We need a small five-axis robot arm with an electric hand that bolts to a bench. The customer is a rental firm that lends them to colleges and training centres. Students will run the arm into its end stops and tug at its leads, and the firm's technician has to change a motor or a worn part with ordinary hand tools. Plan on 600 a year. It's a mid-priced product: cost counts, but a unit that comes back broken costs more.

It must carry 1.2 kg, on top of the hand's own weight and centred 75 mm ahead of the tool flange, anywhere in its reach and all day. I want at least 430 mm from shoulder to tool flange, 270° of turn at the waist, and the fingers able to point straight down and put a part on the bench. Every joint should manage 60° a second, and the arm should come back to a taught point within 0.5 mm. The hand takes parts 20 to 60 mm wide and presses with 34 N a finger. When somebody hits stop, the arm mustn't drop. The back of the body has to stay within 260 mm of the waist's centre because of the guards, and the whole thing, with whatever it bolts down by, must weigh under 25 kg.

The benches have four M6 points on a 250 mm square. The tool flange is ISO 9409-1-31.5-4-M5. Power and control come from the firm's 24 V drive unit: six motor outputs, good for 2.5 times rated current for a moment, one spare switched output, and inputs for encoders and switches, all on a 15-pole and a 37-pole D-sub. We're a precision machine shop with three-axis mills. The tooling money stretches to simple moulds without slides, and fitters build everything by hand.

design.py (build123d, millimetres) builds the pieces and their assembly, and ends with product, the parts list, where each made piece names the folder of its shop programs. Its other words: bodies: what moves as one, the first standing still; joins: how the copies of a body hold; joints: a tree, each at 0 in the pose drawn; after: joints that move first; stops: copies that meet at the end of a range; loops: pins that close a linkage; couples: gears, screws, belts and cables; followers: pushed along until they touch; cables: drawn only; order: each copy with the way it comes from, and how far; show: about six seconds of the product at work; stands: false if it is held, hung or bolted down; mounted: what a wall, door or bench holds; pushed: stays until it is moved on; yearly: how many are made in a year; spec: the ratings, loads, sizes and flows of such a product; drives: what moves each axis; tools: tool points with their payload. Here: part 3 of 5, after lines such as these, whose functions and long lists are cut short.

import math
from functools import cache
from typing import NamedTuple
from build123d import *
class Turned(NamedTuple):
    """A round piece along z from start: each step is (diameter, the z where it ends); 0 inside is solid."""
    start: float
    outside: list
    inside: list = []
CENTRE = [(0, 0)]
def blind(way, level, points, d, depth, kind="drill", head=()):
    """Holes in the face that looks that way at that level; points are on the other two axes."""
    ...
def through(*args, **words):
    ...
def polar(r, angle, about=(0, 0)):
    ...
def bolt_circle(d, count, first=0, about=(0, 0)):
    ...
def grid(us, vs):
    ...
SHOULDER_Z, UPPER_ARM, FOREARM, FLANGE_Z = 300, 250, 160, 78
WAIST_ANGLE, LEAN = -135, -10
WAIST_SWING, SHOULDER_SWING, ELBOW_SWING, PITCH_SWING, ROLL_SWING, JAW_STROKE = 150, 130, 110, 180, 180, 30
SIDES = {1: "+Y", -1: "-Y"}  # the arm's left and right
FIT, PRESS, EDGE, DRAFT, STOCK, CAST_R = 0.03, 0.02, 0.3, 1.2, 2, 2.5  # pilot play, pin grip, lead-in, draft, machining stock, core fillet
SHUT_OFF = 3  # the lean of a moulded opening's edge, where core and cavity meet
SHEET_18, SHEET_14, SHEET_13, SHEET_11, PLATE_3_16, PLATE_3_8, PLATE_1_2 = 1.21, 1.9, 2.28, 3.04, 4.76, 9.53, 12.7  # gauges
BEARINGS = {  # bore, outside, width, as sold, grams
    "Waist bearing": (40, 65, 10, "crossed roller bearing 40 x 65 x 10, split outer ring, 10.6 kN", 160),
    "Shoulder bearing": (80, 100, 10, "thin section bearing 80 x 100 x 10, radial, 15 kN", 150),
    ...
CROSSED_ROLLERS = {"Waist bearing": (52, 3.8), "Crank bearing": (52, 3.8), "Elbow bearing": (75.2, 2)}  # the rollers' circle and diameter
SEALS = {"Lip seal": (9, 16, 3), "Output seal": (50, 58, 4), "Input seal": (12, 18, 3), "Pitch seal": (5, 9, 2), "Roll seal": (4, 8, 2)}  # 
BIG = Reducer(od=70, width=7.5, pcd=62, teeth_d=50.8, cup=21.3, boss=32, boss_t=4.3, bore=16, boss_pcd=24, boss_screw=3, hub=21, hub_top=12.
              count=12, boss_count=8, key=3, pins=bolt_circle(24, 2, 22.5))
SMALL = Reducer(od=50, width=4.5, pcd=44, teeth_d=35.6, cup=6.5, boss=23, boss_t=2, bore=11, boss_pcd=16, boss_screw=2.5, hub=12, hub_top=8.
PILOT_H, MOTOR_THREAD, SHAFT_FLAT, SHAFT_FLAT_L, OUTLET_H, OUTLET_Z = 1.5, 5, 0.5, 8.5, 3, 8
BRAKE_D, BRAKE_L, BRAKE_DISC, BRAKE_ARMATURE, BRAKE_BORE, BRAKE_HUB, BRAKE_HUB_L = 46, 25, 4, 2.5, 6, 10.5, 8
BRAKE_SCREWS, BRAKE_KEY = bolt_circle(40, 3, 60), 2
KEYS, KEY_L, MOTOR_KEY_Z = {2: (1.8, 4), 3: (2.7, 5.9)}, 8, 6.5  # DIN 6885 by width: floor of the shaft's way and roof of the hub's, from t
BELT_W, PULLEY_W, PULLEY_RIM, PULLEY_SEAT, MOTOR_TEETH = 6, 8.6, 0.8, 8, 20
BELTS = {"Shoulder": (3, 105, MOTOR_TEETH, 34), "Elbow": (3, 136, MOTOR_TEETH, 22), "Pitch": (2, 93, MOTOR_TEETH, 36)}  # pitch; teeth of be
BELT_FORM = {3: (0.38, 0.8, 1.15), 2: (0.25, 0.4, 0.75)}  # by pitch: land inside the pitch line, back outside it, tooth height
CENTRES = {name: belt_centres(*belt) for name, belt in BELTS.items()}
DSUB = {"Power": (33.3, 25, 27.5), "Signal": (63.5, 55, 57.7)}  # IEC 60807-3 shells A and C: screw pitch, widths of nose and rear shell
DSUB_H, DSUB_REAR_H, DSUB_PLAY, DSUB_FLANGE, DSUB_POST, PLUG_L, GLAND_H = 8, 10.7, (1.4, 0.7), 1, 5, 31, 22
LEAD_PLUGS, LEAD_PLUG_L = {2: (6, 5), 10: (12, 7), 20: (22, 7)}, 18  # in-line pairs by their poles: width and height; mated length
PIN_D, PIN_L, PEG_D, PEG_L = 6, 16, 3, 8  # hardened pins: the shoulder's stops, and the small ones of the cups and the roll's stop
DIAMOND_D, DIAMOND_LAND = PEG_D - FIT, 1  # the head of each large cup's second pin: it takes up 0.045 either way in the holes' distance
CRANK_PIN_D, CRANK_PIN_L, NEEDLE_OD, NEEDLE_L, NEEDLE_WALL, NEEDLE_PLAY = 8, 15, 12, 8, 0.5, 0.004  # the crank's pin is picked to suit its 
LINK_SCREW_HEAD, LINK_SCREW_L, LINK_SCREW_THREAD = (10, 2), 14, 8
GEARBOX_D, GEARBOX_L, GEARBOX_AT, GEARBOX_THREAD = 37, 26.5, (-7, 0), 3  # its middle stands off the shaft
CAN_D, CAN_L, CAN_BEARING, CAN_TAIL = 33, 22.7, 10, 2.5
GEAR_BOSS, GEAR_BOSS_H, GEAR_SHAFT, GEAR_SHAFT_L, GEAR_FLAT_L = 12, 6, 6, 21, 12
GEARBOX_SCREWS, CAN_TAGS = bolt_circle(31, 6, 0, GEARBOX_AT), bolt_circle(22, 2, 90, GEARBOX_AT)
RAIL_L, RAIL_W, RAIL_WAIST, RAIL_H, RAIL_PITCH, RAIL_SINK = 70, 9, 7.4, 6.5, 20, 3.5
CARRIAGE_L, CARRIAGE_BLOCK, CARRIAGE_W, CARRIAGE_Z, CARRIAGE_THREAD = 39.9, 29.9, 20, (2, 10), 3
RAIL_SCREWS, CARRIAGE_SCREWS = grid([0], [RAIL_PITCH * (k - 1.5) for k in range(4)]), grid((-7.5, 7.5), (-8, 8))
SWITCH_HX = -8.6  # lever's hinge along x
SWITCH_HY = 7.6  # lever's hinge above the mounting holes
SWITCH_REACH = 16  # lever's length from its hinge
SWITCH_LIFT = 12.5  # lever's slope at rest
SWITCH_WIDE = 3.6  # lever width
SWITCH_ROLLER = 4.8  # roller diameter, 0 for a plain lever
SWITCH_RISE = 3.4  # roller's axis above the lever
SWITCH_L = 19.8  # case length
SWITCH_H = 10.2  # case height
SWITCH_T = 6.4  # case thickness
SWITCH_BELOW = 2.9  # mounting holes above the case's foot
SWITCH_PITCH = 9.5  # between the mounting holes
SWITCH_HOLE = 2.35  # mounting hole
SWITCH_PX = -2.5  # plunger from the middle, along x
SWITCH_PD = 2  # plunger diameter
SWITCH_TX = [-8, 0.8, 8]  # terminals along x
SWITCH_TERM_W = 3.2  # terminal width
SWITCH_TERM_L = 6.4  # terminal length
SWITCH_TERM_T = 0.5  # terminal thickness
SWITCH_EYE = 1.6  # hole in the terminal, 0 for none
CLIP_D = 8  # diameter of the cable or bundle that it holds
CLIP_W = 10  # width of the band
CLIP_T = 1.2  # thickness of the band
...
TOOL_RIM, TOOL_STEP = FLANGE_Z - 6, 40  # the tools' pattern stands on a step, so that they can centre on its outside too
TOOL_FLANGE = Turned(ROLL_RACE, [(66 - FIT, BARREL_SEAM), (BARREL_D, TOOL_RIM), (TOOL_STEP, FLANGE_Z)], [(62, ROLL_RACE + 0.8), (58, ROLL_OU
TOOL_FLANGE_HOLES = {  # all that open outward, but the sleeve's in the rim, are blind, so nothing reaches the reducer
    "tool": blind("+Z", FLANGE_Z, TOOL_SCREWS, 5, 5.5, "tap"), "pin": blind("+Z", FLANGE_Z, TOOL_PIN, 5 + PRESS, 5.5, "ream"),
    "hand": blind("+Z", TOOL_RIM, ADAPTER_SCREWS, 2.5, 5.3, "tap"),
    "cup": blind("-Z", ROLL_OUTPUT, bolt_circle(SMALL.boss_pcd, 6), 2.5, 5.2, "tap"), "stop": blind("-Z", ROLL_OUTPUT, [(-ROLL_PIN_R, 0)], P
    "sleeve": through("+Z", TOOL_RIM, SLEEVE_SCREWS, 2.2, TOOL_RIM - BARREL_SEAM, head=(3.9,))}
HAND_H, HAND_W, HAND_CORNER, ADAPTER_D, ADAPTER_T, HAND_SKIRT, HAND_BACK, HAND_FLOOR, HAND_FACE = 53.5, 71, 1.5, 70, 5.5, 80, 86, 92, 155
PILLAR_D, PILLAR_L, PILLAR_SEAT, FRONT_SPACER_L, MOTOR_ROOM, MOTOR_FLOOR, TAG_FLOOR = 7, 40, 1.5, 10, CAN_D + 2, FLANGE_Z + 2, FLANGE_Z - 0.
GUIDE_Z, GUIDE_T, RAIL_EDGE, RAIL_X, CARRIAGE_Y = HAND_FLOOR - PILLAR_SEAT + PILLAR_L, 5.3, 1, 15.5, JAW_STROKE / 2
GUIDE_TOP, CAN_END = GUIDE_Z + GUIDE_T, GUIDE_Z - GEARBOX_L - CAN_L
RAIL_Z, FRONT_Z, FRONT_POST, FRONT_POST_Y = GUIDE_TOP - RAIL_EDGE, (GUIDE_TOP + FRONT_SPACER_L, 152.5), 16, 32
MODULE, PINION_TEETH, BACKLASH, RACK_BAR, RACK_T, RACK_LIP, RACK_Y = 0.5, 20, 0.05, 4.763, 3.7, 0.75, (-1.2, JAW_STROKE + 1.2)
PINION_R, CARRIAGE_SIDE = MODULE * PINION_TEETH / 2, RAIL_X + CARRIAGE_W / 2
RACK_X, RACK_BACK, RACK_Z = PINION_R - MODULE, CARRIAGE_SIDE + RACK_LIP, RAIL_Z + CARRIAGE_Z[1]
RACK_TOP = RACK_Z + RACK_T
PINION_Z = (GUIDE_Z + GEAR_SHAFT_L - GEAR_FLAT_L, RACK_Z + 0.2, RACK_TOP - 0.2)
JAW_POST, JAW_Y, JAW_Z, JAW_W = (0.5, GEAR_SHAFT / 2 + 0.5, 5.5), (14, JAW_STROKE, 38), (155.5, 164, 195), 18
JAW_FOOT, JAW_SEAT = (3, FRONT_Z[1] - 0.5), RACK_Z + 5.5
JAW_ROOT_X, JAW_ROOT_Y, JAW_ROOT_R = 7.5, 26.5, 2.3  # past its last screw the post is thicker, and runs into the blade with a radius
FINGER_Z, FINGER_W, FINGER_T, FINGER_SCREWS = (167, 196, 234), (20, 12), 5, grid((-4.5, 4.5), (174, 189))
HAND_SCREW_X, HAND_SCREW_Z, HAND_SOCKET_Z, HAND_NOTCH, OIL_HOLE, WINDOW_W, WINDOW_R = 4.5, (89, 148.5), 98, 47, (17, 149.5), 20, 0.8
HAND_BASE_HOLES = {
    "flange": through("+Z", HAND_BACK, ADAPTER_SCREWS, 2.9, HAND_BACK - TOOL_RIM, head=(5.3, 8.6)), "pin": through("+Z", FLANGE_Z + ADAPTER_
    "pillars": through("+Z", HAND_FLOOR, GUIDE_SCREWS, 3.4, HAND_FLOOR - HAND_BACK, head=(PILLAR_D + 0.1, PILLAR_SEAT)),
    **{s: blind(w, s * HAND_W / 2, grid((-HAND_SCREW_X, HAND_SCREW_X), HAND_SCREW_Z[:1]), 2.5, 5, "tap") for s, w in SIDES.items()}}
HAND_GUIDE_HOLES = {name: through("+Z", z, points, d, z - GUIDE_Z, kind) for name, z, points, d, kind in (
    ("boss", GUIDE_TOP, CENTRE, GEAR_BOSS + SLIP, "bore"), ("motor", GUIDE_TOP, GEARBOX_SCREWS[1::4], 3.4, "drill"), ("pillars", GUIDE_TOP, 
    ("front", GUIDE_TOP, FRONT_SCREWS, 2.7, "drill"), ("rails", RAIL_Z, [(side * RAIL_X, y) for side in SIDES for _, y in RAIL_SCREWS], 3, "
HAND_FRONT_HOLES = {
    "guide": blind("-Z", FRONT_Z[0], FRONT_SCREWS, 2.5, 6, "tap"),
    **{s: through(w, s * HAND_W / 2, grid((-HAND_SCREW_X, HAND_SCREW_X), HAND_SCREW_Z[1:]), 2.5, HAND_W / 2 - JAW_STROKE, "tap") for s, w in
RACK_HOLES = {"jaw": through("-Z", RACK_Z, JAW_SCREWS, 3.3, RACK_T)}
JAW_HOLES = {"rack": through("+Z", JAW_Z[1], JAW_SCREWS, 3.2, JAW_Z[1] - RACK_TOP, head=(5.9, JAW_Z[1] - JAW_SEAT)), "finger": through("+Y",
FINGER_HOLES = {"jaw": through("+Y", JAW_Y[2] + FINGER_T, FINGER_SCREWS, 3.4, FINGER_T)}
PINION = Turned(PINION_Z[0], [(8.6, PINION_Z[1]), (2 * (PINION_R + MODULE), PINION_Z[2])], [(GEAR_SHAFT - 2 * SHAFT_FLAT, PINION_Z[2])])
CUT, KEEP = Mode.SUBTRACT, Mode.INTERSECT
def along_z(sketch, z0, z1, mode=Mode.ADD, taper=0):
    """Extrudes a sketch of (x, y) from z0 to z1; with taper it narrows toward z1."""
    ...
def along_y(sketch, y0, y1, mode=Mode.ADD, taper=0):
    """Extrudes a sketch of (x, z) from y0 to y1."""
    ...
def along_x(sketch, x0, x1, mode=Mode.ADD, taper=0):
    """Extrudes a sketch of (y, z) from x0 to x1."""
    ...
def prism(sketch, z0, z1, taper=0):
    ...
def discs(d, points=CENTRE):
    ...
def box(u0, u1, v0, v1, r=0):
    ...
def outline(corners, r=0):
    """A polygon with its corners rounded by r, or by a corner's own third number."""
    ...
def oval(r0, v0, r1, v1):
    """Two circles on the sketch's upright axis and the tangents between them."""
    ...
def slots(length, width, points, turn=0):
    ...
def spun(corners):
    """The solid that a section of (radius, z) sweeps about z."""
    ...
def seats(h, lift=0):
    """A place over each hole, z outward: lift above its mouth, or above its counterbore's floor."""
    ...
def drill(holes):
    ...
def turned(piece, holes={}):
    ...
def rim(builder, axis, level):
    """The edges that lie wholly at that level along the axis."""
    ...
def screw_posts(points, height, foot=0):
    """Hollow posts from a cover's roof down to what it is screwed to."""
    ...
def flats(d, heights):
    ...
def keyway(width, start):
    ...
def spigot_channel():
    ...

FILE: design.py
def make_elbow_spigot():
    with BuildPart() as spigot:
        add(turned(ELBOW_SPIGOT, ELBOW_SPIGOT_HOLES))
        along_z(spigot_channel(), CHANNEL_Y, ARM_Y, CUT)
    return spigot.part


def make_spigot_clamp():
    return turned(SPIGOT_CLAMP, SPIGOT_CLAMP_HOLES)


def make_elbow_retainer():
    with BuildPart() as ring:
        add(tube(48.5, 69, SHEET_13))
        drill(ELBOW_RETAINER_HOLES)
    return ring.part


def link_outline(length):
    """Beside its lower eye the link is relieved: there it lands on the crank's neck, just past the elbow's home.
    Its ramp meets the home switch at a slant, and presses it only 0.25 mm further by then."""
    (low, front), (first, second), extra = LINK_FRONT, LINK_BENDS, length - UPPER_ARM
    touch = polar(ROLLER_R, ELBOW_SWITCH.turn + 90, ELBOW_SWITCH.roller)
    (u, v), slope = (touch[1] - CRANK_PIN[1] + extra, CRANK_PIN[0] - touch[0]), math.tan(math.radians(-ELBOW_SWITCH.turn))
    ramp = [(u + (w - v) * slope, w) for w in (front, v - 6)]
    with BuildSketch() as sketch:
        add(discs(2 * LINK_EYE, [(0, 0), (length, 0)]))
        add(outline([(0, LINK_EYE), (0, -LINK_INSIDE), (30, -LINK_INSIDE, 10), (48, low, 10), (first, low), (second + extra, front),
                     (*ramp[0], 2), (*ramp[1], 1), (u + 4, v - 6, 1), (u + 14, front, 5), (length, -LINK_EYE), (length, LINK_BACK), (48, LINK_BACK), (20, LINK_EYE)]))
    return sketch.sketch


def link_ends():
    """Where the link is milled on both faces, and the two levels that are left."""
    return [(box(-LINK_EYE - 1, LINK_STEPS[0], -23, 15), LINK_LOW), (box(LINK_STEPS[1], UPPER_ARM + LINK_EYE + 1, -36, 15), LINK_HIGH)]


def link_blank():
    (x0, x1), (z0, z1), half = LINK_BENDS, LINK_Y, PLATE_1_2 / 2
    shift, inner, outer = half * math.tan(math.atan2(z1 - z0, x1 - x0) / 2), LINK_BEND_R, LINK_BEND_R + PLATE_1_2
    with BuildPart() as link:
        along_y(outline([(-20, z0 - half), (x0 + shift, z0 - half, outer), (x1 + shift, z1 - half, inner), (UPPER_ARM + 20, z1 - half),
                         (UPPER_ARM + 20, z1 + half), (x1 - shift, z1 + half, outer), (x0 - shift, z0 + half, inner), (-20, z0 + half)]), -40, 20)
        along_z(link_outline(UPPER_ARM), 0, LINK_HIGH[1], KEEP)
        for end, (under, over) in link_ends():
            along_z(end, 0, under, CUT)
            along_z(end, over, HUB_Y, CUT)
        drill(LINK_HOLES)
    return link.part

def make_elbow_link():
    seat, face, r = LINK_HOLES["ball"].d, LINK_HIGH[0], STAKE_D / 2
    with BuildPart() as link:
        add(link_blank())
        add(Pos(UPPER_ARM, 0) * spun([(r - STAKE, face), (r + STAKE, face), (r, face + STAKE)]), mode=CUT)
        add(Pos(UPPER_ARM, 0) * tube(seat - 2 * STAKE, seat, STAKE, face + EDGE))
    return link.part


# ---- Forearm
def wrist_gap(grow=0, sill=FORE_TOP):
    with BuildSketch() as gap:
        add(discs(2 * (WRIST_GAP + grow), [WRIST_AT]))
        add(box(-55, 55, sill - grow, FOREARM + 55))
    return gap.sketch


def pitch_stop():
    return box(-PITCH_STOP_W / 2, PITCH_STOP_W / 2, FORE_TOP - 1, PITCH_STOP + STOCK)


def hub_recess():
    return oval(38, 0, 38, 9)


def cheek_rebate():
    return box(-TONGUE_W / 2 - 0.2, TONGUE_W / 2 + 0.2, TONGUE_Z - 0.2, FOREARM, 5)


@cache
def forearm_skin():
    with BuildPart() as skin:
        for side in SIDES:
            along_y(oval(FORE_R, 0, FORE_R, FOREARM), 0, side * FORE_Y, taper=DRAFT)
        fillet(rim(skin, Axis.Y, FORE_Y) + rim(skin, Axis.Y, -FORE_Y), 1.5)
        for side in SIDES:
            along_y(box(BLOCK_X - 2, FORE_R + STOCK - 0.5, BLOCK_Z[0], BLOCK_Z[1] + 7), 0, side * (FORE_Y - 2), taper=DRAFT)  # stock on the switch seat
    return skin.part


@cache
def forearm_room():
    with BuildSketch() as hollow:
        add(oval(FORE_R - FORE_WALL, 0, FORE_R - FORE_WALL, FOREARM))
        add(wrist_gap(FORE_WALL), mode=CUT)
        fillet(hollow.vertices().group_by(Axis.Y)[-1], 4)
    with BuildPart() as room:
        along_y(hollow.sketch, -INNER_Y, INNER_Y)
        fillet(rim(room, Axis.Y, INNER_Y) + rim(room, Axis.Y, -INNER_Y), CAST_R)
        for side in SIDES:
            along_y(oval(FORE_R, 0, FORE_R, 9), side * (HUB_SEAT - 7), side * FORE_Y, CUT)
            along_y(box(side * 16, side * 45, TONGUE_Z - 4, FORE_TOP, 3), -FORE_Y, 13 - CHEEK_Y, CUT)
        along_y(discs(70), SPIGOT_RACE - 2, FORE_Y, CUT)
        along_y(box(-26, 26, FORE_CLIP[1] + 6, TONGUE_Z - 5, 6), -36, -20)
        along_y(discs(31, [(0, PITCH_MOTOR_Z)]), -36, -20)
        along_y(box(-15, 15, PITCH_MOTOR_Z, FORE_TOP), -36, -CHEEK_Y - STOCK)
        along_y(discs(HUB_PILOT - 2 * STOCK), -36, 0)
        along_y(discs(FOREARM_HOLES["bearing lip"].d - 2 * STOCK), 0, 36)
        along_y(wrist_gap(), -36, INNER_Y - STOCK)
        along_x(pitch_stop(), PITCH_STOP_X, 50, CUT)
        along_y(discs(FOREARM_HOLES["pitch pilot"].d - 2 * STOCK, [WRIST_AT]), 0, 36)
    return room.part


def block_seat():
    return box(-45, 45, BLOCK_Z[0] - 0.5, BLOCK_Z[1] + 7.5)


def make_forearm():
    with BuildPart() as arm:
        add(forearm_skin())
        add(forearm_room(), mode=CUT)
        along_y(wrist_gap(sill=PITCH_STOP), -PITCH_STOP_W, INNER_Y, CUT)
        along_y(cheek_rebate(), -40, -CHEEK_Y, CUT)
        for side in SIDES:
            along_y(hub_recess(), HUB_RECESS[side], side * 40, CUT)
        along_x(block_seat(), BLOCK_X, 50, CUT)
        drill(FOREARM_HOLES)
    return arm.part


def make_wrist_cheek(holes=WRIST_CHEEK_HOLES):
    step, half = FORE_TOP + 0.5, TONGUE_W / 2
    with BuildPart() as cheek:
        along_y(discs(2 * WRIST_R, [WRIST_AT]), -FORE_Y, -CHEEK_Y)
        along_y(outline([(-WRIST_R, FOREARM), (-WRIST_R, step + 1), (-half, step + 1, 3.3), (-half, TONGUE_Z, 5), (half, TONGUE_Z, 5),
                         (half, step + 1, 3.3), (WRIST_R, step + 1), (WRIST_R, FOREARM)]), -FORE_Y, -CHEEK_Y)
        drill(holes)
    return cheek.part


def oval_form(height, inset):
    with BuildPart() as form:
        along_z(oval(OVAL_R + 0.5 - inset, OVAL_Z, OVAL_R + 0.5 - inset, FOREARM), 0, height - inset, taper=DRAFT)
        fillet(rim(form, Axis.Z, height - inset), 3 - inset)
    return form.part


def oval_cover(height, upper_foot):
    with BuildPart() as cover:
        add(oval_form(height, 0))
        add(oval_form(height, COVER_WALL), mode=CUT)
        for (x, z), foot, way in zip(OVAL_SCREWS, (0, upper_foot), (-1, 1)):
            add(prism(box(-2, 2, z, z + way * 5), height - 1.5, foot, 0.6))  # a rib ties each post to the wall
            screw_posts([(x, z)], height, foot)
    return cover.part


def make_belt_cover():
    return oval_cover(BELT_COVER_H, PITCH_CAP_Y - FORE_Y)


def make_wire_cover():
    return oval_cover(WIRE_COVER_H, 0)


def block_form(inset):
    with BuildPart() as form:
        along_z(box(inset - BLOCK_W / 2, BLOCK_W / 2 - inset, BLOCK_Z[0] + inset, BLOCK_Z[1] - inset, 4 - inset), 0, BLOCK_H - inset, taper=DRAFT)
        fillet(rim(form, Axis.Z, BLOCK_H - inset), 2.5 - inset)
    return form.part


def block_notches():
    """Openings for the switches' levers and for the hand's cord."""
    with BuildPart() as notches:
        along_z(box(-22.2, 22.2, BLOCK_Z[1] - 6, BLOCK_Z[1] + 3), 0, BLOCK_H - COVER_WALL, taper=SHUT_OFF)
        along_z(box(-3, 3, BLOCK_Z[0] - 3, BLOCK_Z[0] + 5), 0, 15, taper=SHUT_OFF)
    return notches.part


def barrel_way():
    """The roof is cut back round the wrist's barrel."""
    return prism(discs(86, [WRIST_AT]), BLOCK_H + 1, BLOCK_H - 5, SHUT_OFF)


def make_switch_cover():
    with BuildPart() as cover:
        add(block_form(0))
        add(block_form(COVER_WALL), mode=CUT)
        add(block_notches(), mode=CUT)
        add(barrel_way(), mode=CUT)
        screw_posts(BLOCK_SCREWS, BLOCK_H)
    return cover.part


# ---- Wrist
def make_pitch_housing():
    return turned(PITCH_HOUSING, PITCH_HOUSING_HOLES)


def make_pitch_cap():
    return turned(PITCH_CAP, PITCH_CAP_HOLES)


def make_pitch_retainer():
    with BuildPart() as strip:
        along_z(slots(26, 12, CENTRE), 0, SHEET_18)
        along_z(discs(7.5), 0, SHEET_18, CUT)
        along_z(discs(2.2, PITCH_RETAINER_SCREWS), 0, SHEET_18, CUT)
    return strip.part


def mount_slots():
    return slots(2, 3.4, MOUNT_SCREWS, 90)


def mount_blank():
    return prism(box(-MOUNT_W / 2, MOUNT_W / 2, -MOUNT_L / 2, MOUNT_L / 2, 6), FORE_Y, MOUNT_TOP)


def make_pitch_motor_mount():
    with BuildPart() as mount:
        add(mount_blank())
        along_z(mount_slots(), FORE_Y, MOUNT_TOP, CUT)
        drill(MOUNT_HOLES)
    return mount.part


def make_pitch_shaft():
    with BuildPart() as shaft:
        add(turned(PITCH_SHAFT))
        flats(SMALL.shaft, PITCH_FLATS)
    return shaft.part


def make_small_cup_clamp():
    return turned(SMALL_CLAMP, SMALL_CLAMP_HOLES)


def make_wrist_housing(holes=WRIST_HOLES):
    with BuildSketch() as barrel:
        Circle(WRIST_R)
        add(box(0, NECK_X, -NECK_H / 2, NECK_H / 2))
        fillet([v for v in barrel.vertices() if 0 < v.X < WRIST_R - 1], 7)
    with BuildSketch() as pockets:  # for lightness
        for middle in (90, 270):
            SlotArc(Edge.make_three_point_arc(*[polar(28.5, middle + a) for a in (-25, 0, 25)]), 18)
    with BuildPart() as housing:
        along_y(barrel.sketch, *WRIST_Y)
        add(turned(TRUNNION).rotate(Axis.X, 90))
        drill({"bearing": PITCH_SEAT})
        along_y(discs(61), PITCH_BEARING_Y - 0.5, WRIST_Y[1], CUT)
        along_y(discs(SMALL.boss), 0, PITCH_OUTPUT_Y)
        along_y(pockets.sketch, WRIST_Y[0], 11, CUT)
        drill(holes)
    return housing.part


def key_slot():
    return box(-KEY_SLOT[0] / 2, KEY_SLOT[0] / 2, -32, -5)


def make_roll_housing():
    with BuildPart() as housing:
        add(turned(ROLL_HOUSING, ROLL_HOUSING_HOLES))
        along_z(key_slot(), ROLL_NOSE - KEY_SLOT[1], ROLL_NOSE, CUT)
    return housing.part


def stop_gap():
    """The gap in the clamp's rim; its ends lie flat on the ring's outer tab."""
    half = [polar(r, STOP_FLOAT, polar(STOP_TAB_W / 2, STOP_FLOAT + 90)) for r in (STOP_RING_R[0], 35)]
    return outline(half + [(x, -y) for x, y in half[::-1]])


def make_roll_clamp():
    with BuildPart() as clamp:
        add(turned(ROLL_CLAMP, ROLL_CLAMP_HOLES))
        along_z(stop_gap(), *STOP_RING_Z, CUT)
    return clamp.part


def make_stop_ring():
    with BuildPart() as ring:
        add(tube(2 * STOP_RING_R[0], 2 * STOP_RING_R[1], SHEET_11))
        along_z(box(*STOP_TAB_R, -STOP_TAB_W / 2, STOP_TAB_W / 2), 0, SHEET_11)
    return ring.part


def home_cam():
    """What is milled off the sleeve: an arc, and a ramp on the tangent at each end."""
    r, (first, last) = BARREL_D / 2 - HOME_CAM, HOME_CAM_ENDS
    ends = polar(20, first - 90, polar(r, first)), polar(20, last + 90, polar(r, last))
    with BuildSketch() as relief:
        with BuildLine():
            ThreePointArc(*[polar(r, a) for a in (first, (first + last) / 2, last)])
            Polyline(polar(r, last), ends[1], (60, ends[1][1]), (60, -60), (-60, -60), (-60, ends[0][1]), ends[0], polar(r, first))
        make_face()
    return relief.sketch


def make_roll_sleeve():
    with BuildPart() as sleeve:
        add(turned(ROLL_SLEEVE, ROLL_SLEEVE_HOLES))
        along_z(home_cam(), ROLL_SLEEVE.start, HOME_CAM_Z, CUT)
    return sleeve.part


def make_tool_flange():
    return turned(TOOL_FLANGE, TOOL_FLANGE_HOLES)


# ---- Hand
def hand_section(grow=0):
    return box(-HAND_H / 2 - grow, HAND_H / 2 + grow, -HAND_W / 2 - grow, HAND_W / 2 + grow, HAND_CORNER + grow)


def hand_base_blank():
    with BuildPart() as base:
        along_z(discs(ADAPTER_D), TOOL_RIM, HAND_BACK)
        along_z(discs(TOOL_STEP + 1), TOOL_RIM, FLANGE_Z + 0.1, CUT)  # it seats on the flange's rim and clears the step
        along_z(discs(20 - FIT), FLANGE_Z - 2, FLANGE_Z + 0.1)
        along_z(hand_section(), HAND_BACK, HAND_FLOOR)
        along_z(discs(47), FLANGE_Z + ADAPTER_T, HAND_FLOOR, CUT)
        along_z(discs(MOTOR_ROOM, [GEARBOX_AT]), MOTOR_FLOOR, HAND_FLOOR, CUT)
    return base.part


def tag_way():
    """Room for the motor's tail bearing, its tags and their leads."""
    return slots(40, CAN_BEARING + 2, [GEARBOX_AT], 90)


def make_hand_base():
    with BuildPart() as base:
        add(hand_base_blank())
        along_z(tag_way(), TAG_FLOOR, HAND_FLOOR, CUT)
        drill(HAND_BASE_HOLES)
    return base.part


def make_hand_guide(holes=HAND_GUIDE_HOLES):
    with BuildPart() as guide:
        along_z(hand_section(-0.3), GUIDE_Z, GUIDE_TOP)
        for side in SIDES:  # each rail lies against the outer edge of its groove
            along_z(box(side * (RAIL_X - RAIL_W / 2 - 1.5), side * (RAIL_X + RAIL_W / 2), -HAND_W / 2, HAND_W / 2), RAIL_Z, GUIDE_TOP, CUT)
        drill(holes)
    return guide.part


def hand_window(r=WINDOW_R):
    return box(-WINDOW_W / 2, WINDOW_W / 2, -JAW_STROKE, JAW_STROKE, r)


def make_hand_front(holes=HAND_FRONT_HOLES):
    half = [(FRONT_POST / 2, HAND_W / 2), (FRONT_POST / 2, FRONT_POST_Y), (3.8, FRONT_POST_Y, 2.5), (2, JAW_STROKE)]  # the racks' ends run up to each post
    post = outline(half + [(-x, *rest) for x, *rest in half[::-1]])
    with BuildPart() as front:
        along_z(hand_section(), FRONT_Z[1], HAND_FACE)
        along_z(hand_window(), FRONT_Z[1], HAND_FACE, CUT)
        for turn in (0, 180):
            along_z(post.rotate(Axis.Z, turn), *FRONT_Z)
        drill(holes)
    return front.part


def hand_cover(socket):
    with BuildPart() as cover:
        along_z(hand_section(SHEET_18), HAND_SKIRT, HAND_FACE)
        along_z(hand_section(), HAND_SKIRT, HAND_FACE, CUT)
        along_x(discs(400), 0.2, HAND_H, KEEP)
        along_x(box(-HAND_NOTCH / 2, HAND_NOTCH / 2, FLANGE_Z, HAND_BACK + 0.2), 0, HAND_H, CUT)
        along_y(discs(2.9, grid([HAND_SCREW_X], HAND_SCREW_Z)), -HAND_W, HAND_W, CUT)
        if socket:
            along_x(discs(8.2, [(0, HAND_SOCKET_Z)]), 0, HAND_H, CUT)
            along_y(discs(2.5, [OIL_HOLE]), -HAND_W, HAND_W, CUT)
    return cover.part


def make_upper_hand_cover():
    return hand_cover(False)


def make_lower_hand_cover():
    return hand_cover(True)


def make_pinion():
    base, tip, root = PINION_R * math.cos(math.radians(20)), PINION_R + MODULE + 0.1, PINION_R - 1.25 * MODULE

    def flank(r, side):
        involute = lambda a: math.tan(a) - a
        half = (math.pi * MODULE / 2 + BACKLASH) / (2 * PINION_R) + involute(math.acos(min(base / r, 1))) - involute(math.radians(20))
        return polar(r, side * math.degrees(half))
    with BuildSketch() as gap:
        with BuildLine():
            for side in SIDES:
                ThreePointArc(*[flank(r, side) for r in (base, PINION_R, tip)])
            Polyline(flank(base, 1), flank(root, 1), flank(root, -1), flank(base, -1))
            Line(flank(tip, 1), flank(tip, -1))
        make_face()
    with BuildSketch() as gaps:
        with PolarLocations(0, PINION_TEETH, 180 / PINION_TEETH):
            add(gap.sketch)
    with BuildPart() as pinion:
        add(turned(PINION))
        along_z(gear_shaft_section(FIT), PINION_Z[0], PINION_Z[2], CUT)
        along_z(gaps.sketch, *PINION_Z[1:], CUT)
    return pinion.part


def make_rack():
    half = lambda x: (math.pi * MODULE / 2 + BACKLASH) / 2 - (x - PINION_R) * math.tan(math.radians(20))
    root, pitch = PINION_R + 1.25 * MODULE, math.pi * MODULE
    with BuildSketch() as gaps:
        with Locations(*[(0, k * pitch) for k in range(round(RACK_Y[0] / pitch), round(RACK_Y[1] / pitch) + 1)]):
            Polygon((RACK_X, -half(RACK_X)), (root, -half(root)), (root, half(root)), (RACK_X, half(RACK_X)), align=None)
    with BuildPart() as rack:
        along_z(box(RACK_X, RACK_BACK, *RACK_Y), RACK_Z, RACK_TOP)
        along_z(box(CARRIAGE_SIDE, RACK_BACK, *RACK_Y), RACK_TOP - RACK_BAR, RACK_Z)  # the lip, on the carriage's ground side
        along_z(gaps.sketch, RACK_Z, RACK_TOP, CUT)
        drill(RACK_HOLES)
    return rack.part


def make_jaw(holes=JAW_HOLES):
    """Its foot is screwed to the carriage through the rack. Its post stands to one side, so that it passes the motor's shaft and the other jaw."""
    (heel, inner, outer), (low, step, tip), (toe, instep), (neck, ankle, back), half = JAW_Y, JAW_Z, JAW_FOOT, JAW_POST, JAW_W / 2
    root_y, root_z = inner - JAW_ROOT_R, step + JAW_ROOT_R
    with BuildPart() as jaw:
        along_z(box(ankle, CARRIAGE_SIDE, toe, inner), RACK_TOP, instep)
        for x, y in ((back, heel), (JAW_ROOT_X, JAW_ROOT_Y)):
            along_y(outline([(ankle, RACK_TOP), (CARRIAGE_SIDE, RACK_TOP), (CARRIAGE_SIDE, instep), (x, instep, 3.3), (x, step), (neck, step), (neck, low), (ankle, instep + 1.5, 3.3)]), y, inner)
        along_y(outline([(neck, low), (half, low), (half, tip), (-half, tip), (-half, root_z + 1.3), (neck, root_z + 1.3, 3.3)]), inner, outer)
        along_x(box(root_y, inner, step, root_z) - discs(2 * JAW_ROOT_R, [(root_y, root_z)]), neck, JAW_ROOT_X)
        drill(holes)
    return jaw.part


def make_finger(holes=FINGER_HOLES):
    (root, neck, tip), (pad, blade) = FINGER_Z, (w / 2 for w in FINGER_W)
    half = [(pad, root, 1), (pad, neck), (blade, neck, 3.3), (blade, tip, 1)]
    with BuildPart() as finger:
        along_y(outline(half + [(-x, *rest) for x, *rest in half[::-1]]), JAW_Y[2], JAW_Y[2] + FINGER_T)
        drill(holes)
    return finger.part


# ---- Bought units
def tube(bore, d, length, start=0):
    return spun([(bore / 2, start), (d / 2, start), (d / 2, start + length), (bore / 2, start + length)])


def make_dowel(d, length):
    return turned(Turned(0, [(d, length)]))


def make_diamond_pin():
    """A round shank, and a head that is ground away to two lands, which look along y."""
    tip = math.sqrt(DIAMOND_D ** 2 - DIAMOND_LAND ** 2) / 2 + DIAMOND_LAND / 2 / math.tan(math.radians(30))
    side = tip * math.tan(math.radians(30))
    with BuildPart() as pin:
        add(turned(Turned(0, [(PEG_D, PEG_L / 2), (DIAMOND_D, PEG_L)])))
        along_z(discs(2 * PEG_D) - outline([(side, 0), (0, tip), (-side, 0), (0, -tip)]), PEG_L / 2, PEG_L, CUT)
    return pin.part


def hexagon(flats):
    return outline([polar(flats / math.sqrt(3), 60 * k) for k in range(6)])


def make_race(name, outer):
    bore, d, width = BEARINGS[name][:3]
    land = bore + 0.32 * (d - bore)
    if not outer:
        return tube(bore, land, width)
    lip, seal = (d - 0.32 * (d - bore)) / 2, land / 2 + 0.03
    return spun([(lip, 0), (d / 2, 0), (d / 2, width), (lip, width), (lip, width - 0.3), (seal, width - 0.3), (seal, 0.3), (lip, 0.3)])


def make_ball_race(outer):
    bore, d, width = BEARINGS["Link bearing"][:3]
    with BuildPart() as ring:
        add(tube(bore, d, width - 2, 1) if outer else tube(bore, d, width))
        with Locations((0, 0, width / 2)):
            Sphere(5, mode=CUT if outer else KEEP)
    return ring.part


def hub_keyway(width, length):
    """It lies opposite the first set screw."""
    along_z(box(-width / 2, width / 2, -KEYS[width][1], 0), 0, length, CUT)


def make_circular_spline(size):
    with BuildPart() as ring:  # its fine teeth are drawn as a smooth face
        add(turned(Turned(0, [(size.od, size.width)], [(size.teeth_d + 0.1, size.width)])))
        along_z(discs(3.5, bolt_circle(size.pcd, size.count)), 0, size.width, CUT)
    return ring.part


def make_flexspline(size):
    r, low, boss, wall = size.teeth_d / 2, -size.cup, size.boss / 2, 0.6
    with BuildPart() as cup:
        add(spun([(size.bore / 2, low), (boss, low), (boss, low + 0.6), (r - 0.5, low + 0.6, 1.6), (r - 0.5, -0.6), (r, 0), (r, size.width), (r - 0.5 - wall, size.width),
                  (r - 0.5 - wall, low + 0.6 + wall, 1), (boss, low + 0.6 + wall), (boss, low + size.boss_t), (size.bore / 2, low + size.boss_t)]))
        along_z(discs(size.boss_screw + 0.5, bolt_circle(size.boss_pcd, size.boss_count)), low, 0, CUT)
        if size.pins:
            along_z(discs(PEG_D, size.pins), low, 0, CUT)
    return cup.part


def make_wave_generator(size):
    r = size.teeth_d / 2 - 1.15
    with BuildPart() as plug:  # its ellipse of a few tenths is drawn round
        add(spun([(size.shaft / 2, 0.3), (r, 0.3), (r, size.width - 0.3), (r - 1.5, size.width - 0.3), (r - 1.5, size.width - 1.3), (0.78 * r, size.width - 1.3),
                  (0.78 * r, size.width - 0.3), (size.hub / 2, size.width - 0.3), (size.hub / 2, size.hub_top), (size.shaft / 2, size.hub_top)]))
        along_y(discs(3, [(0, set_screw_z(size))]), 0, size.hub / 2, CUT)
        if size.key:
            along_x(discs(3, [(0, set_screw_z(size))]), 0, -size.hub / 2, CUT)
            hub_keyway(size.key, size.hub_top)
    return plug.part


def set_screw_z(size):
    return (size.width + size.hub_top) / 2


def make_motor_case(motor):
    with BuildPart() as case:
        add(turned(Turned(-motor.length, [(motor.d, 0), (motor.pilot, PILOT_H)], [(motor.shaft + 0.06, PILOT_H)])))
        if motor.flange:
            half = motor.flange / 2
            along_z(box(-half, half, -half, half, 6), -MOTOR_THREAD, 0)
            along_z(discs(motor.shaft + 0.06), -MOTOR_THREAD, 0, CUT)
            along_y(discs(11, [(0, 9 - motor.length)]), -half, half)  # brush caps
        along_z(discs(0.62 * motor.d), 3 - motor.length, -MOTOR_THREAD - 1, CUT)
        along_z(discs(motor.screw, motor.screws), -MOTOR_THREAD, 0, CUT)
    return case.part


def make_armature(motor):
    with BuildPart() as rotor:
        along_z(discs(motor.shaft), -motor.length - motor.encoder / 2, motor.shaft_l)
        along_z(discs(0.62 * motor.d - 1), 12 - motor.length, -MOTOR_THREAD - 1.1)
        along_z(discs(0.35 * motor.d), 3.1 - motor.length, 12 - motor.length)  # commutator
        if motor.shaft == BIG.shaft:
            along_y(keyway(BIG.key, MOTOR_KEY_Z), *KEYS[BIG.key], CUT)
        else:
            along_y(box(-motor.shaft, motor.shaft, motor.shaft_l - SHAFT_FLAT_L, motor.shaft_l), motor.shaft / 2 - SHAFT_FLAT, motor.shaft, CUT)
    return rotor.part

def gear_shaft_section(play=0):
    r = (GEAR_SHAFT + play) / 2
    with BuildSketch() as section:
        Circle(r)
        add(box(-r, r, r - SHAFT_FLAT, r + 1), mode=CUT)
    return section.sketch


def make_gear_motor_case():
    tail = -GEARBOX_L - CAN_L
    with BuildPart() as case:
        along_z(discs(GEARBOX_D, [GEARBOX_AT]), -GEARBOX_L, 0)
        along_z(discs(CAN_D, [GEARBOX_AT]), tail, -GEARBOX_L)
        along_z(discs(CAN_BEARING, [GEARBOX_AT]), tail - CAN_TAIL, tail)
        along_z(slots(2, 0.5, CAN_TAGS), tail - CAN_TAIL, tail)
        along_z(discs(GEAR_BOSS), 0, GEAR_BOSS_H)
        along_z(discs(GEAR_SHAFT + 0.06), -GEARBOX_L / 2, GEAR_BOSS_H, CUT)
        along_z(discs(3, GEARBOX_SCREWS), -GEARBOX_THREAD - 0.5, 0, CUT)
    return case.part


def make_gear_motor_shaft():
    with BuildPart() as shaft:
        along_z(discs(GEAR_SHAFT), 0.1 - GEARBOX_L / 2, GEAR_SHAFT_L - GEAR_FLAT_L)
        along_z(gear_shaft_section(), 0, GEAR_SHAFT_L)
    return shaft.part


def make_encoder(motor):
    """The flying leads of motor and encoder leave by a bush: in the large one's side, in the small one's tail."""
    tail, d = -motor.length - motor.encoder + OUTLET_H, motor.d - 2
    with BuildPart() as cap:
        along_z(discs(d), tail, -motor.length)
        if motor.flange:
            along_x(slots(4, 6, [(0, -motor.length - OUTLET_Z)]), 0, -d / 2 - OUTLET_H)
        else:
            along_z(discs(5), tail - OUTLET_H, tail)
        along_z(discs(d - 3), tail + 1.5, -motor.length, CUT)
        along_z(box(d / 4, d / 2 - 1, -3, 3), tail + 1.5, -motor.length - 4.5)  # the light barrier
    return cap.part


def make_code_disc(motor):
    with BuildPart() as disc:
        add(tube(motor.shaft, motor.d - 7, 0.6, -motor.length - 4))
        add(tube(motor.shaft, motor.shaft + 4, 4, -motor.length - 5))
    return disc.part


def make_brake_magnet():
    with BuildPart() as magnet:
        add(tube(BRAKE_HUB + 1, BRAKE_D, BRAKE_L - BRAKE_DISC - BRAKE_ARMATURE - 0.1, BRAKE_DISC + BRAKE_ARMATURE + 0.1))
        along_z(discs(5, BRAKE_SCREWS), 0, BRAKE_L)
        along_z(discs(3.2, BRAKE_SCREWS), 0, BRAKE_L, CUT)
    return magnet.part


def make_brake_armature():
    with BuildPart() as plate:
        add(tube(BRAKE_HUB + 1, BRAKE_D - 1, BRAKE_ARMATURE, BRAKE_DISC))
        along_z(discs(5.4, BRAKE_SCREWS), 0, BRAKE_L, CUT)
    return plate.part


def make_brake_rotor():
    with BuildPart() as rotor:
        add(tube(BRAKE_BORE, 33, BRAKE_DISC))
        add(tube(BRAKE_BORE, BRAKE_HUB, BRAKE_HUB_L))
        hub_keyway(BRAKE_KEY, BRAKE_HUB_L)
    return rotor.part


def make_key(width):
    with BuildPart() as key:
        along_y(keyway(width, 0), KEYS[width][0], KEYS[width][0] + width)
    return key.part


def pitch_radius(pitch, teeth):
    return pitch * teeth / (2 * math.pi)


def make_pulley(pitch, teeth, bore):
    land, _, tooth = BELT_FORM[pitch]
    r = pitch_radius(pitch, teeth) - land
    with BuildSketch() as grooves:
        with PolarLocations(r, teeth, 90):
            Polygon((-tooth - 0.1, -0.19 * pitch), (0.1, -0.37 * pitch), (0.1, 0.37 * pitch), (-tooth - 0.1, 0.19 * pitch), align=None)
    with BuildPart() as pulley:
        add(tube(bore, 2 * r, PULLEY_W))
        along_z(grooves.sketch, 0, PULLEY_W, CUT)
        for z in (0, PULLEY_W - PULLEY_RIM):
            add(tube(bore, 2 * r + 3.5, PULLEY_RIM, z))
        along_y(discs(3, [(0, PULLEY_W / 2)]), 0, r, CUT)
        if bore == BIG.shaft:
            hub_keyway(BIG.key, PULLEY_W)
    return pulley.part


def belt_run(name):
    """The pulleys' pitch radii, and the slant and length of the belt's straight runs."""
    pitch, _, small, large = BELTS[name]
    r1, r2 = pitch_radius(pitch, small), pitch_radius(pitch, large)
    slant = math.asin((r2 - r1) / CENTRES[name])
    return r1, r2, math.degrees(slant), CENTRES[name] * math.cos(slant)


def make_belt(name):
    """From the motor's pulley at the origin along y."""
    (pitch, teeth), (r1, r2, slant, run) = BELTS[name][:2], belt_run(name)
    land, back, tooth = BELT_FORM[pitch]
    far, wrap = (0, CENTRES[name]), r2 * math.radians(180 + 2 * slant)

    def point(s, h):
        if s < run:
            return polar(s, 90 + slant, polar(r1 + h, 180 + slant))
        if s < run + wrap:
            return polar(r2 + h, 180 + slant - math.degrees((s - run) / r2), far)
        if s < 2 * run + wrap:
            return polar(s - run - wrap, -90 - slant, polar(r2 + h, -slant, far))
        return polar(r1 + h, -slant - math.degrees((s - 2 * run - wrap) / r1))
    form = ((0.2, -land), (0.37, -land - tooth), (0.63, -land - tooth), (0.8, -land))
    with BuildPart() as belt:
        along_z(oval(r1 + back, 0, r2 + back, CENTRES[name]), -BELT_W / 2, BELT_W / 2)
        along_z(outline([point((k + u) * pitch, h) for k in range(teeth) for u, h in form]), -BELT_W, BELT_W, CUT)
    return belt.part


def make_lip_seal(name):
    """Drawn free, open to the grease above: its lip is 0.4 smaller than the shaft, its ribbed coat 0.2 larger than the seat."""
    shaft, seat, w = SEALS[name]
    r, t = shaft / 2, (seat - shaft) / 2
    return spun([(r + 0.25 * t, 0), (r + t + 0.1, 0), (r + t + 0.1, w), (r + 0.7 * t, w), (r + 0.7 * t, 0.3 * w), (r + 0.45 * t, 0.3 * w), (r + 0.25 * t, 0.8 * w), (r - 0.2, 0.65 * w)])


def make_needle_cup():
    with BuildPart() as cup:
        add(tube(CRANK_PIN_D + 0.6, NEEDLE_OD, NEEDLE_L))
        add(tube(CRANK_PIN_D, NEEDLE_OD - 2 * NEEDLE_WALL, NEEDLE_L - 2 * NEEDLE_WALL, NEEDLE_WALL), mode=CUT)
    return cup.part


def make_needles():
    # The full row of needles is drawn as one ring
    return tube(CRANK_PIN_D, NEEDLE_OD - 2 * NEEDLE_WALL - NEEDLE_PLAY, NEEDLE_L - 2 * NEEDLE_WALL - 0.2, NEEDLE_WALL + 0.1)


def make_link_screw():
    with BuildPart() as screw:
        add(turned(Turned(-LINK_SCREW_L - LINK_SCREW_THREAD, [(5, -LINK_SCREW_L), (PIN_D, 0), LINK_SCREW_HEAD])))
        along_z(hexagon(3), 0, LINK_SCREW_HEAD[1], CUT)
    return screw.part


def rail_section(play=0):
    w, waist, h = RAIL_W / 2 + play, RAIL_WAIST / 2 + play, RAIL_H
    half = [(w, -play), (w, 0.45 * h), (waist, 0.58 * h), (waist, 0.68 * h), (w, 0.8 * h), (w, h + play)]
    return outline(half + [(-x, z) for x, z in half[::-1]])


def make_jaw_rail():
    with BuildPart() as rail:
        along_y(rail_section(), -RAIL_L / 2, RAIL_L / 2)
        drill({"screws": through("+Z", RAIL_H, RAIL_SCREWS, 3.5, RAIL_H, head=(6, RAIL_SINK))})
    return rail.part


def make_jaw_carriage():
    (low, top), half = CARRIAGE_Z, CARRIAGE_W / 2
    with BuildPart() as carriage:
        along_y(box(-half, half, low, top), -CARRIAGE_BLOCK / 2, CARRIAGE_BLOCK / 2)
        along_y(box(0.3 - half, half - 0.3, low, top - 0.4), -CARRIAGE_L / 2, CARRIAGE_L / 2)  # end caps and seals
        along_y(rail_section(0.03), -CARRIAGE_L / 2, CARRIAGE_L / 2, CUT)
        along_z(discs(3, CARRIAGE_SCREWS), top - CARRIAGE_THREAD, top, CUT)
    return carriage.part


def make_lead_socket(poles):
    w, h = (size / 2 for size in LEAD_PLUGS[poles])
    with BuildPart() as socket:
        along_z(box(-w, w, -h, h, 0.5), -LEAD_PLUG_L / 2, 5)
        along_z(plug_nose(poles, 0.03), 0, 5, CUT)
    return socket.part


def plug_nose(poles, play=0):
    """One corner is cut off, so that it goes in one way only."""
    w, h = (size / 2 - 0.8 + play for size in LEAD_PLUGS[poles])
    return outline([(-w, -h), (w, -h), (w, h - 1), (w - 1, h), (-w, h)])


def make_lead_plug(poles):
    w, h = (size / 2 for size in LEAD_PLUGS[poles])
    with BuildPart() as plug:
        along_z(plug_nose(poles), 0, 5)
        along_z(box(-w, w, -h, h, 0.5), 5, LEAD_PLUG_L / 2)
    return plug.part


def make_grommet(hole, d, wall):
    bore, r, lip = d / 2, hole / 2, hole / 2 + 2
    return spun([(bore, -wall - 2, 0.4), (lip, -wall - 2, 0.8), (lip, -wall, 0.8), (r, -wall), (r, 0), (lip, 0, 0.8), (lip, 2, 0.8), (bore, 2, 0.4)])


def make_roller_race(name, outer):
    """The row of crossed rollers is drawn as one ridge on the inner ring; the split outer ring has their track and a seam."""
    (bore, d, width), (pitch, roller) = BEARINGS[name][:3], CROSSED_ROLLERS[name]
    p, h, c = pitch / 2, roller * 0.707, width / 2
    track = [(p + 0.25, 0), (d / 2, 0), (d / 2, width), (p + 0.25, width), (p + 0.25, c + h), (p + 0.25 + h, c), (p + 0.25, c - h)]
    ridge = [(bore / 2, 0), (p - 0.25, 0), (p - 0.25, c - h), (p, c - h), (p + h, c), (p, c + h), (p - 0.25, c + h), (p - 0.25, width), (bore / 2, width)]
    with BuildPart() as ring:
        revolve(Plane.XZ * outline(track if outer else ridge), Axis.Z)
        chamfer(ring.edges().filter_by(GeomType.CIRCLE).group_by(SortBy.RADIUS)[-outer], width * 0.05)
        if outer:
            add(tube(d - 0.8, d + 0.8, width * 0.04, width * 0.48), mode=CUT)
    return ring.part


def make_switch_case():
    top = SWITCH_H - SWITCH_BELOW
    with BuildPart() as case:
        with Locations((0, top - SWITCH_H / 2, SWITCH_T / 2)):
            Box(SWITCH_L, SWITCH_H, SWITCH_T)
        chamfer(case.edges().filter_by(Axis.Z), 0.4)
        with Locations((-SWITCH_PITCH / 2, 0, SWITCH_T / 2), (SWITCH_PITCH / 2, 0, SWITCH_T / 2)):
            Cylinder(SWITCH_HOLE / 2, SWITCH_T, mode=Mode.SUBTRACT)
        with Locations((SWITCH_PX, top - 1.4, SWITCH_T / 2)):
            Box(SWITCH_PD + 0.9, 2.8, SWITCH_PD + 0.1, mode=Mode.SUBTRACT)  # the plunger's guide
        with Locations((SWITCH_HX, SWITCH_HY, SWITCH_T / 2)):
            Cylinder(0.65, SWITCH_WIDE + 0.2, mode=Mode.SUBTRACT)  # groove for the lever's hinge
        with BuildSketch(Plane.XY.offset(SWITCH_T - 1.2)):
            with Locations((0, top - SWITCH_H / 2)):
                Rectangle(SWITCH_L, SWITCH_H)
                Rectangle(SWITCH_L - 0.4, SWITCH_H - 0.4, mode=Mode.SUBTRACT)
        extrude(amount=0.15, mode=Mode.SUBTRACT)  # joint of case and cover
    return case.part


def make_switch_lever():
    under = (SWITCH_PX - SWITCH_HX) * math.tan(math.radians(SWITCH_LIFT)) + SWITCH_HY  # the lever's height over the plunger
    foot = SWITCH_H - SWITCH_BELOW - 1
    with BuildPart() as lever:
        with Locations(Location((SWITCH_HX, SWITCH_HY, SWITCH_T / 2), (0, 0, SWITCH_LIFT))):
            Cylinder(0.6, SWITCH_WIDE)  # rolled end, the hinge
            with Locations((SWITCH_REACH / 2, 0, 0)):
                Box(SWITCH_REACH, 0.3, SWITCH_WIDE)
            if SWITCH_ROLLER:
                with Locations((SWITCH_REACH, SWITCH_RISE / 2 + 0.3, SWITCH_WIDE / 2 - 0.15), (SWITCH_REACH, SWITCH_RISE / 2 + 0.3, 0.15 - SWITCH_WIDE / 2)):
                    Box(2, SWITCH_RISE + 0.9, 0.3)  # ears
                with Locations((SWITCH_REACH, SWITCH_RISE, 0)):
                    Cylinder(SWITCH_ROLLER / 2, SWITCH_WIDE - 0.6)
                    Cylinder(0.6, SWITCH_WIDE + 0.4)
        with Locations(Location((SWITCH_PX, (under - 0.1 + foot) / 2, SWITCH_T / 2), (90, 0, 0))):
            Cylinder(SWITCH_PD / 2, under - 0.1 - foot)  # the plunger, which follows the lever
    return lever.part


def make_switch_terminals():
    with BuildPart() as tabs:
        with Locations(*[(x, -SWITCH_BELOW - SWITCH_TERM_L / 2, SWITCH_T / 2) for x in SWITCH_TX]):
            Box(SWITCH_TERM_T, SWITCH_TERM_L, SWITCH_TERM_W)
        if SWITCH_EYE:
            with Locations(*[Location((x, -SWITCH_BELOW - SWITCH_TERM_L + 2.2, SWITCH_T / 2), (0, 90, 0)) for x in SWITCH_TX]):
                Cylinder(SWITCH_EYE / 2, 2, mode=Mode.SUBTRACT)
    return tabs.part


def make_clip_band():
    r, b = CLIP_D / 2 + CLIP_T / 2, CLIP_BEND + CLIP_T / 2  # to the middle of the band: the loop, the upper leg's bend
    zl, zu = r + CLIP_T / 2, 1.5 * CLIP_T + 0.2
    fall = math.asin((zl - zu - b) / (r + b))
    xb = (r + b) * math.cos(fall)
    deg = math.degrees(fall)
    with BuildPart() as band:
        with BuildLine(Plane.XZ) as path:
            Line((CLIP_END, CLIP_T / 2), (0, CLIP_T / 2))
            CenterArc((0, zl), r, -90, -270 - deg)
            CenterArc((xb, zu + b), b, 180 - deg, 90 + deg)
            Line((xb, zu), (CLIP_END, zu))
        with BuildSketch(Plane(origin=(CLIP_END, 0, CLIP_T / 2), x_dir=(0, 1, 0), z_dir=(-1, 0, 0))):
            Rectangle(CLIP_W, CLIP_T)
        sweep(path=path.line)
        with Locations((CLIP_HX, 0)):
            Cylinder(CLIP_HOLE / 2, 10, mode=Mode.SUBTRACT)
        fillet(band.edges().filter_by(Axis.Z).group_by(Axis.X)[-1], 0.4 * CLIP_W)  # the legs' rounded ends
    return band.part


def make_lug_terminal():
    with BuildPart() as terminal:
        with BuildSketch():
            Circle(LUG_B / 2)
            with Locations((LUG_F / 2 - 0.1, 0)):
                Rectangle(LUG_F - 0.2, 0.85 * LUG_BARREL)  # the neck, which runs into the barrel
            Circle(LUG_HOLE / 2, mode=Mode.SUBTRACT)
        extrude(amount=LUG_T)
        with BuildSketch(Plane.YZ.offset(LUG_F - 0.8)):
            with Locations((0, LUG_BARREL / 2)):
                Circle(LUG_BARREL / 2)
                Circle(LUG_BARREL / 2 - LUG_T, mode=Mode.SUBTRACT)
        extrude(amount=LUG_BARRELL)
    return terminal.part


def make_lug_sleeve():
    with BuildPart() as sleeve:
        with BuildSketch(Plane.YZ.offset(LUG_F)):
            with Locations((0, LUG_BARREL / 2)):
                Circle(LUG_SLEEVE / 2)
                Circle(LUG_BARREL / 2 + 0.03, mode=Mode.SUBTRACT)
        extrude(amount=LUG_H)
        fillet(sleeve.edges().filter_by(GeomType.CIRCLE).group_by(Axis.X)[-1].sort_by(SortBy.RADIUS)[-1], 0.2)
    return sleeve.part


def make_cord_tie():
    r = CORD_BUNDLE / 2
    with BuildPart() as tie:
        with Locations((-r - CORD_T / 2, 0, -r - CORD_HEAD_H / 2)):
            Box(CORD_HEAD_L, CORD_HEAD_W, CORD_HEAD_H)
            fillet(tie.edges().filter_by(Axis.Z), CORD_HEAD_L / 5)
            fillet(tie.faces().sort_by(Axis.Z)[0].edges(), CORD_T / 3)
            Box(CORD_T * 2, CORD_W + 0.6, CORD_HEAD_H, mode=Mode.SUBTRACT)  # the slot for the tail
            Box(CORD_T, CORD_W, CORD_HEAD_H)  # the tail, cut flush
        with BuildSketch(Plane.XZ):  # the strap leaves the head sideways and comes back down into it
            Circle(r + CORD_T)
            with Locations((-(r + CORD_T) / 2, -(r + CORD_T) / 2)):
                Rectangle(r + CORD_T, r + CORD_T)
            Circle(r, mode=Mode.SUBTRACT)
            with Locations((-r / 2, -r / 2)):
                Rectangle(r, r, mode=Mode.SUBTRACT)
        extrude(amount=CORD_W / 2, both=True)
        if CORD_HOLE:  # the screw eye below the head, its back flush with the head's side, so that the tail runs along the wall
            with BuildSketch(Plane((-r - CORD_T / 2 - CORD_HEAD_L / 2, 0, -r - CORD_HEAD_H - CORD_HOLE), (0, 1, 0), (1, 0, 0))):
                Circle(CORD_HOLE)
                with Locations((0, CORD_HOLE / 2 + 0.5)):
                    Rectangle(1.4 * CORD_HOLE, CORD_HOLE + 1)
                Circle(CORD_HOLE / 2, mode=Mode.SUBTRACT)
            extrude(amount=CORD_EYE_T)
    return tie.part


def d_shell(width, grow=0, height=DSUB_H):
    w, h = width / 2 + grow, height / 2 + grow
    return outline([(-w, h), (w, h), (w - 1.4, -h), (1.4 - w, -h)], 2)


def dsub_flange(name):
    pitch = DSUB[name][0]
    with BuildSketch() as flange:
        add(box(-pitch / 2 - 3.2, pitch / 2 + 3.2, -6.3, 6.3, 1))
        add(discs(3.2, grid((-pitch / 2, pitch / 2), [0])), mode=CUT)
    return flange.sketch


def make_socket(name):
    with BuildPart() as socket:
        along_z(dsub_flange(name), 0, DSUB_FLANGE)
        along_z(d_shell(DSUB[name][1]), 0, DSUB_FLANGE + DSUB_POST)
        along_z(d_shell(DSUB[name][2], height=DSUB_REAR_H), -6, 0)
    return socket.part


def make_plug(name):
    half = DSUB[name][1] / 2
    with BuildPart() as plug:
        along_z(d_shell(2 * half, 0.6), 0.5 - DSUB_POST, 0)
        along_z(d_shell(2 * half, 0.05), -DSUB_POST, 0, CUT)
        along_z(dsub_flange(name), 0, 2)
        along_y(outline([(-half, 0), (half, 0), (half, 16, 3), (9, 21), (-9, 21), (-half, 16, 3)]), -9, 9)
        along_z(discs(15), 20, PLUG_L)
        along_z(box(-12, 12, -3.5, 3.5, 1), 24, PLUG_L - 1)  # cable clamp
        along_z(discs(12.2), 22, PLUG_L, CUT)
    return plug.part


def make_jack_post():
    with BuildPart() as post:
        along_z(hexagon(5), 0, DSUB_POST)
        along_z(discs(3), -4, 0)
        along_z(discs(3), 0.5, DSUB_POST, CUT)
    return post.part


def make_gland():
    with BuildPart() as gland:
        add(spun([(0, -8), (8, -8), (8, 0), (7.6, 0), (7.6, 5.5), (9.4, 5.5), (9.4, GLAND_H, 4), (0, GLAND_H)]))
        along_z(hexagon(19), 0, 3.5)
        along_z(hexagon(19), 6, 16)
        along_z(discs(8.2), -8, GLAND_H, CUT)
    return gland.part


def make_nut(d, flats, height):
    with BuildPart() as nut:
        along_z(hexagon(flats), 0, height)
        Hole(d / 2)
    return nut.part


def make_hand_socket():
    with BuildPart() as socket:
        along_z(discs(8), -5, 8)
        along_z(hexagon(10), 0, 2)
    return socket.part


def make_hand_plug():
    return turned(Turned(3, [(11, 14), (10, 15), (11.5, 22), (7, 40)], [(8, 9), (0, 34), (4.6, 40)]))


SCREW_HEADS = {  # standard; head diameter, head height and key by thread
    "Cap screw": ("ISO4762", {2: (3.8, 2, 1.5), 2.5: (4.5, 2.5, 2), 3: (5.5, 3, 2.5), 4: (7, 4, 3), 5: (8.5, 5, 4), 8: (13, 8, 6)}),
    "Pan screw": ("ISO7045", {2: (4, 1.6, 2.1), 2.5: (5, 2.1, 2.8), 3: (5.6, 2.4, 3)}),
    "Button screw": ("ISO7380", {3: (5.7, 1.65, 2)}), "Countersunk screw": ("ISO10642", {3: (6.7, 1.85, 2), 4: (8.96, 2.48, 2.5)}),
    "Flat screw": ("ISO7046", {2: (3.8, 0.9, 1.9)}), "Set screw": ("ISO4026", {3: (3, 2.5, 1.5)}), "Tapping screw": ("TAPPING", {2.9: (5.5, 2.4, 3)})}


def make_screw(kind, d, length):
    head, height, key = SCREW_HEADS[kind][1][d]
    r, top = head / 2, 0 if kind in ("Countersunk screw", "Flat screw", "Set screw") else height
    cone = [(d / 2, -height), (r, 0)]
    crown = {"Countersunk screw": cone, "Flat screw": cone, "Set screw": [(r, 0)], "Cap screw": [(d / 2, 0), (r, 0), (r, 0.9 * top), (r - 0.1 * top, top)]}
    with BuildPart() as screw:
        add(spun([(0, -length), (0.38 * d, -length), (d / 2, 0.12 * d - length), *crown.get(kind, [(d / 2, 0), (r, 0), (r, top, 0.6 * height)]), (0, top)]))
        cross = [box(-key / 2, key / 2, -0.3, 0.3), box(-0.3, 0.3, -key / 2, key / 2)]
        for recess in cross if kind in ("Pan screw", "Flat screw", "Tapping screw") else [hexagon(key)]:
            along_z(recess, top - 0.55 * height, top, CUT)
    return screw.part


# ---- Where the links stand
BASE = Pos(0, 0, PLATE_3_8)
TURRET = BASE * Rot(0, 0, WAIST_ANGLE)
BODY = TURRET * Pos(0, 0, SHOULDER_Z)
UPPER = BODY * Rot(0, LEAN, 0)
FORE = UPPER * Pos(0, 0, UPPER_ARM)
WRIST = FORE * Pos(0, 0, FOREARM)
TOOL = WRIST * Rot(0, 90, 0)
LEFT, RIGHT, FLIP, FRONT = Rot(-90, 0, 0), Rot(90, 0, 0), Rot(180, 0, 0), Plane.YZ.location  # z to the left, to the right, down, forward
LINK = UPPER * RIGHT * Pos(*CRANK_PIN) * Rot(0, 0, 90)
BACK = BASE * Plane((BOX_X, 0, BOX_Z), x_dir=(0, -1, 0), z_dir=(-1, 0, 0)).location
BOARD_Z = FLOOR_Z - SHEET_14 + BOARD_LIFT
FRAMES = {"base": BASE, "body": BODY, "upper arm": UPPER, "forearm": FORE, "wrist": WRIST, "hand": WRIST}

# ---- The harness in its clips, and the in-line plugs: poles, body, middle, the way along and the way across
HOOD_RUN, ARM_RUN = (BAR_CLIP_Y - CLIP_HX, BAR_Z + BAR / 2 + CLIP_RISE), (ARM_CLIPS[0][0] - CLIP_HX, ARM_WALL / 2 + CLIP_RISE)
FORE_RUN, (POWER_GLAND, SIGNAL_GLAND) = (FORE_CLIP[0] - CLIP_HX, CLIP_RISE - INNER_Y), HOOD_GLANDS
IN_LINE = {
    "J2": (10, "body", (*SIGNAL_GLAND, 17), "+Z", "+X"), "J3": (10, "body", (*POWER_GLAND, 17), "+Z", "+Y"), "J2 switch": (2, "body", (-82, 0, -6), "+Y", "+Z"),
    ("brake", 1): (2, "body", (-98, -34, 17), "+Z", "+X"), ("brake", -1): (2, "body", (-98, -46, 17), "+Z", "+X"), "harness": (20, "body", (-112, *HOOD_RUN), "+X", "+Z"),
    "J4": (10, "forearm", (FORE_RUN[0], -3, 93), "+Y", "+X"), "J5": (10, "forearm", (FORE_RUN[0], -3, 101.5), "+Y", "+X"), "block": (10, "forearm", (0, FORE_RUN[1], 101.5), "+X", "+Y")}

# ---- Each step of assembly gives its copies their places, bodies and joins
PLACES, BODIES, JOINS, SCREWS, LEVERS = {}, {"base": []}, [], {}, []


def up(frame, z, turn=0):
    return frame * Pos(0, 0, z) * Rot(0, 0, turn)


def spot(frame, *point):
    return [round(v, 4) for v in (frame * Pos(*point)).position]


def way(frame, *along):
    return [round(v, 6) for v in (frame * Pos(*(along or (0, 0, 1)))).position - frame.position]


def copy(piece, body, place):
    PLACES.setdefault(piece, []).append(place)
    name = f"{piece}-{len(PLACES[piece])}"
    BODIES.setdefault(body, []).append(name)
    return name


def copies(piece, shape):
    return [place * shape for place in PLACES[piece]]


def step(names, frame, travel):
    """These come down the frame's z."""
    return {"put": names, "from": way(frame), "travel": travel}


def put(piece, body, places, travel=60, along=None):
    places = places if isinstance(places, list) else [places]
    return [step([copy(piece, body, place) for place in places], along or places[0], travel)]


def screws(kind, d, length, body, frame, holes, lift=0, travel=None):
    name = f"{kind} {'' if kind == 'Tapping screw' else 'M'}{d}x{length}"
    SCREWS[name] = name.replace(kind, SCREW_HEADS[kind][0])
    return put(name, body, [frame * seat for seat in seats(holes, lift)], travel or length + 6)


def at_points(points, z):
    return blind("+Z", z, points, 0, 0)


def set_screw(body, frame, z, seat, rim):
    """The longest one that bears on the shaft at the radius seat and stays under rim."""
    length = min(math.floor(rim - seat), 5)
    return screws("Set screw", 3, length, body, frame, blind("+Y", seat + length, [(0, z)], 3, length), travel=60)


def set_screw_seat(shaft):
    """A keyed shaft is round under its set screws; the others have a flat."""
    return shaft / 2 - SHAFT_FLAT * (shaft != BIG.shaft)


def key(width, body, shaft, z):
    return put(f"Key {width}x{KEY_L}", body, up(shaft, z), 20, shaft * LEFT)


def round_a_corner(steps, *path):
    return [{"put": [name], "path": list(path)} for name in steps[0]["put"]]
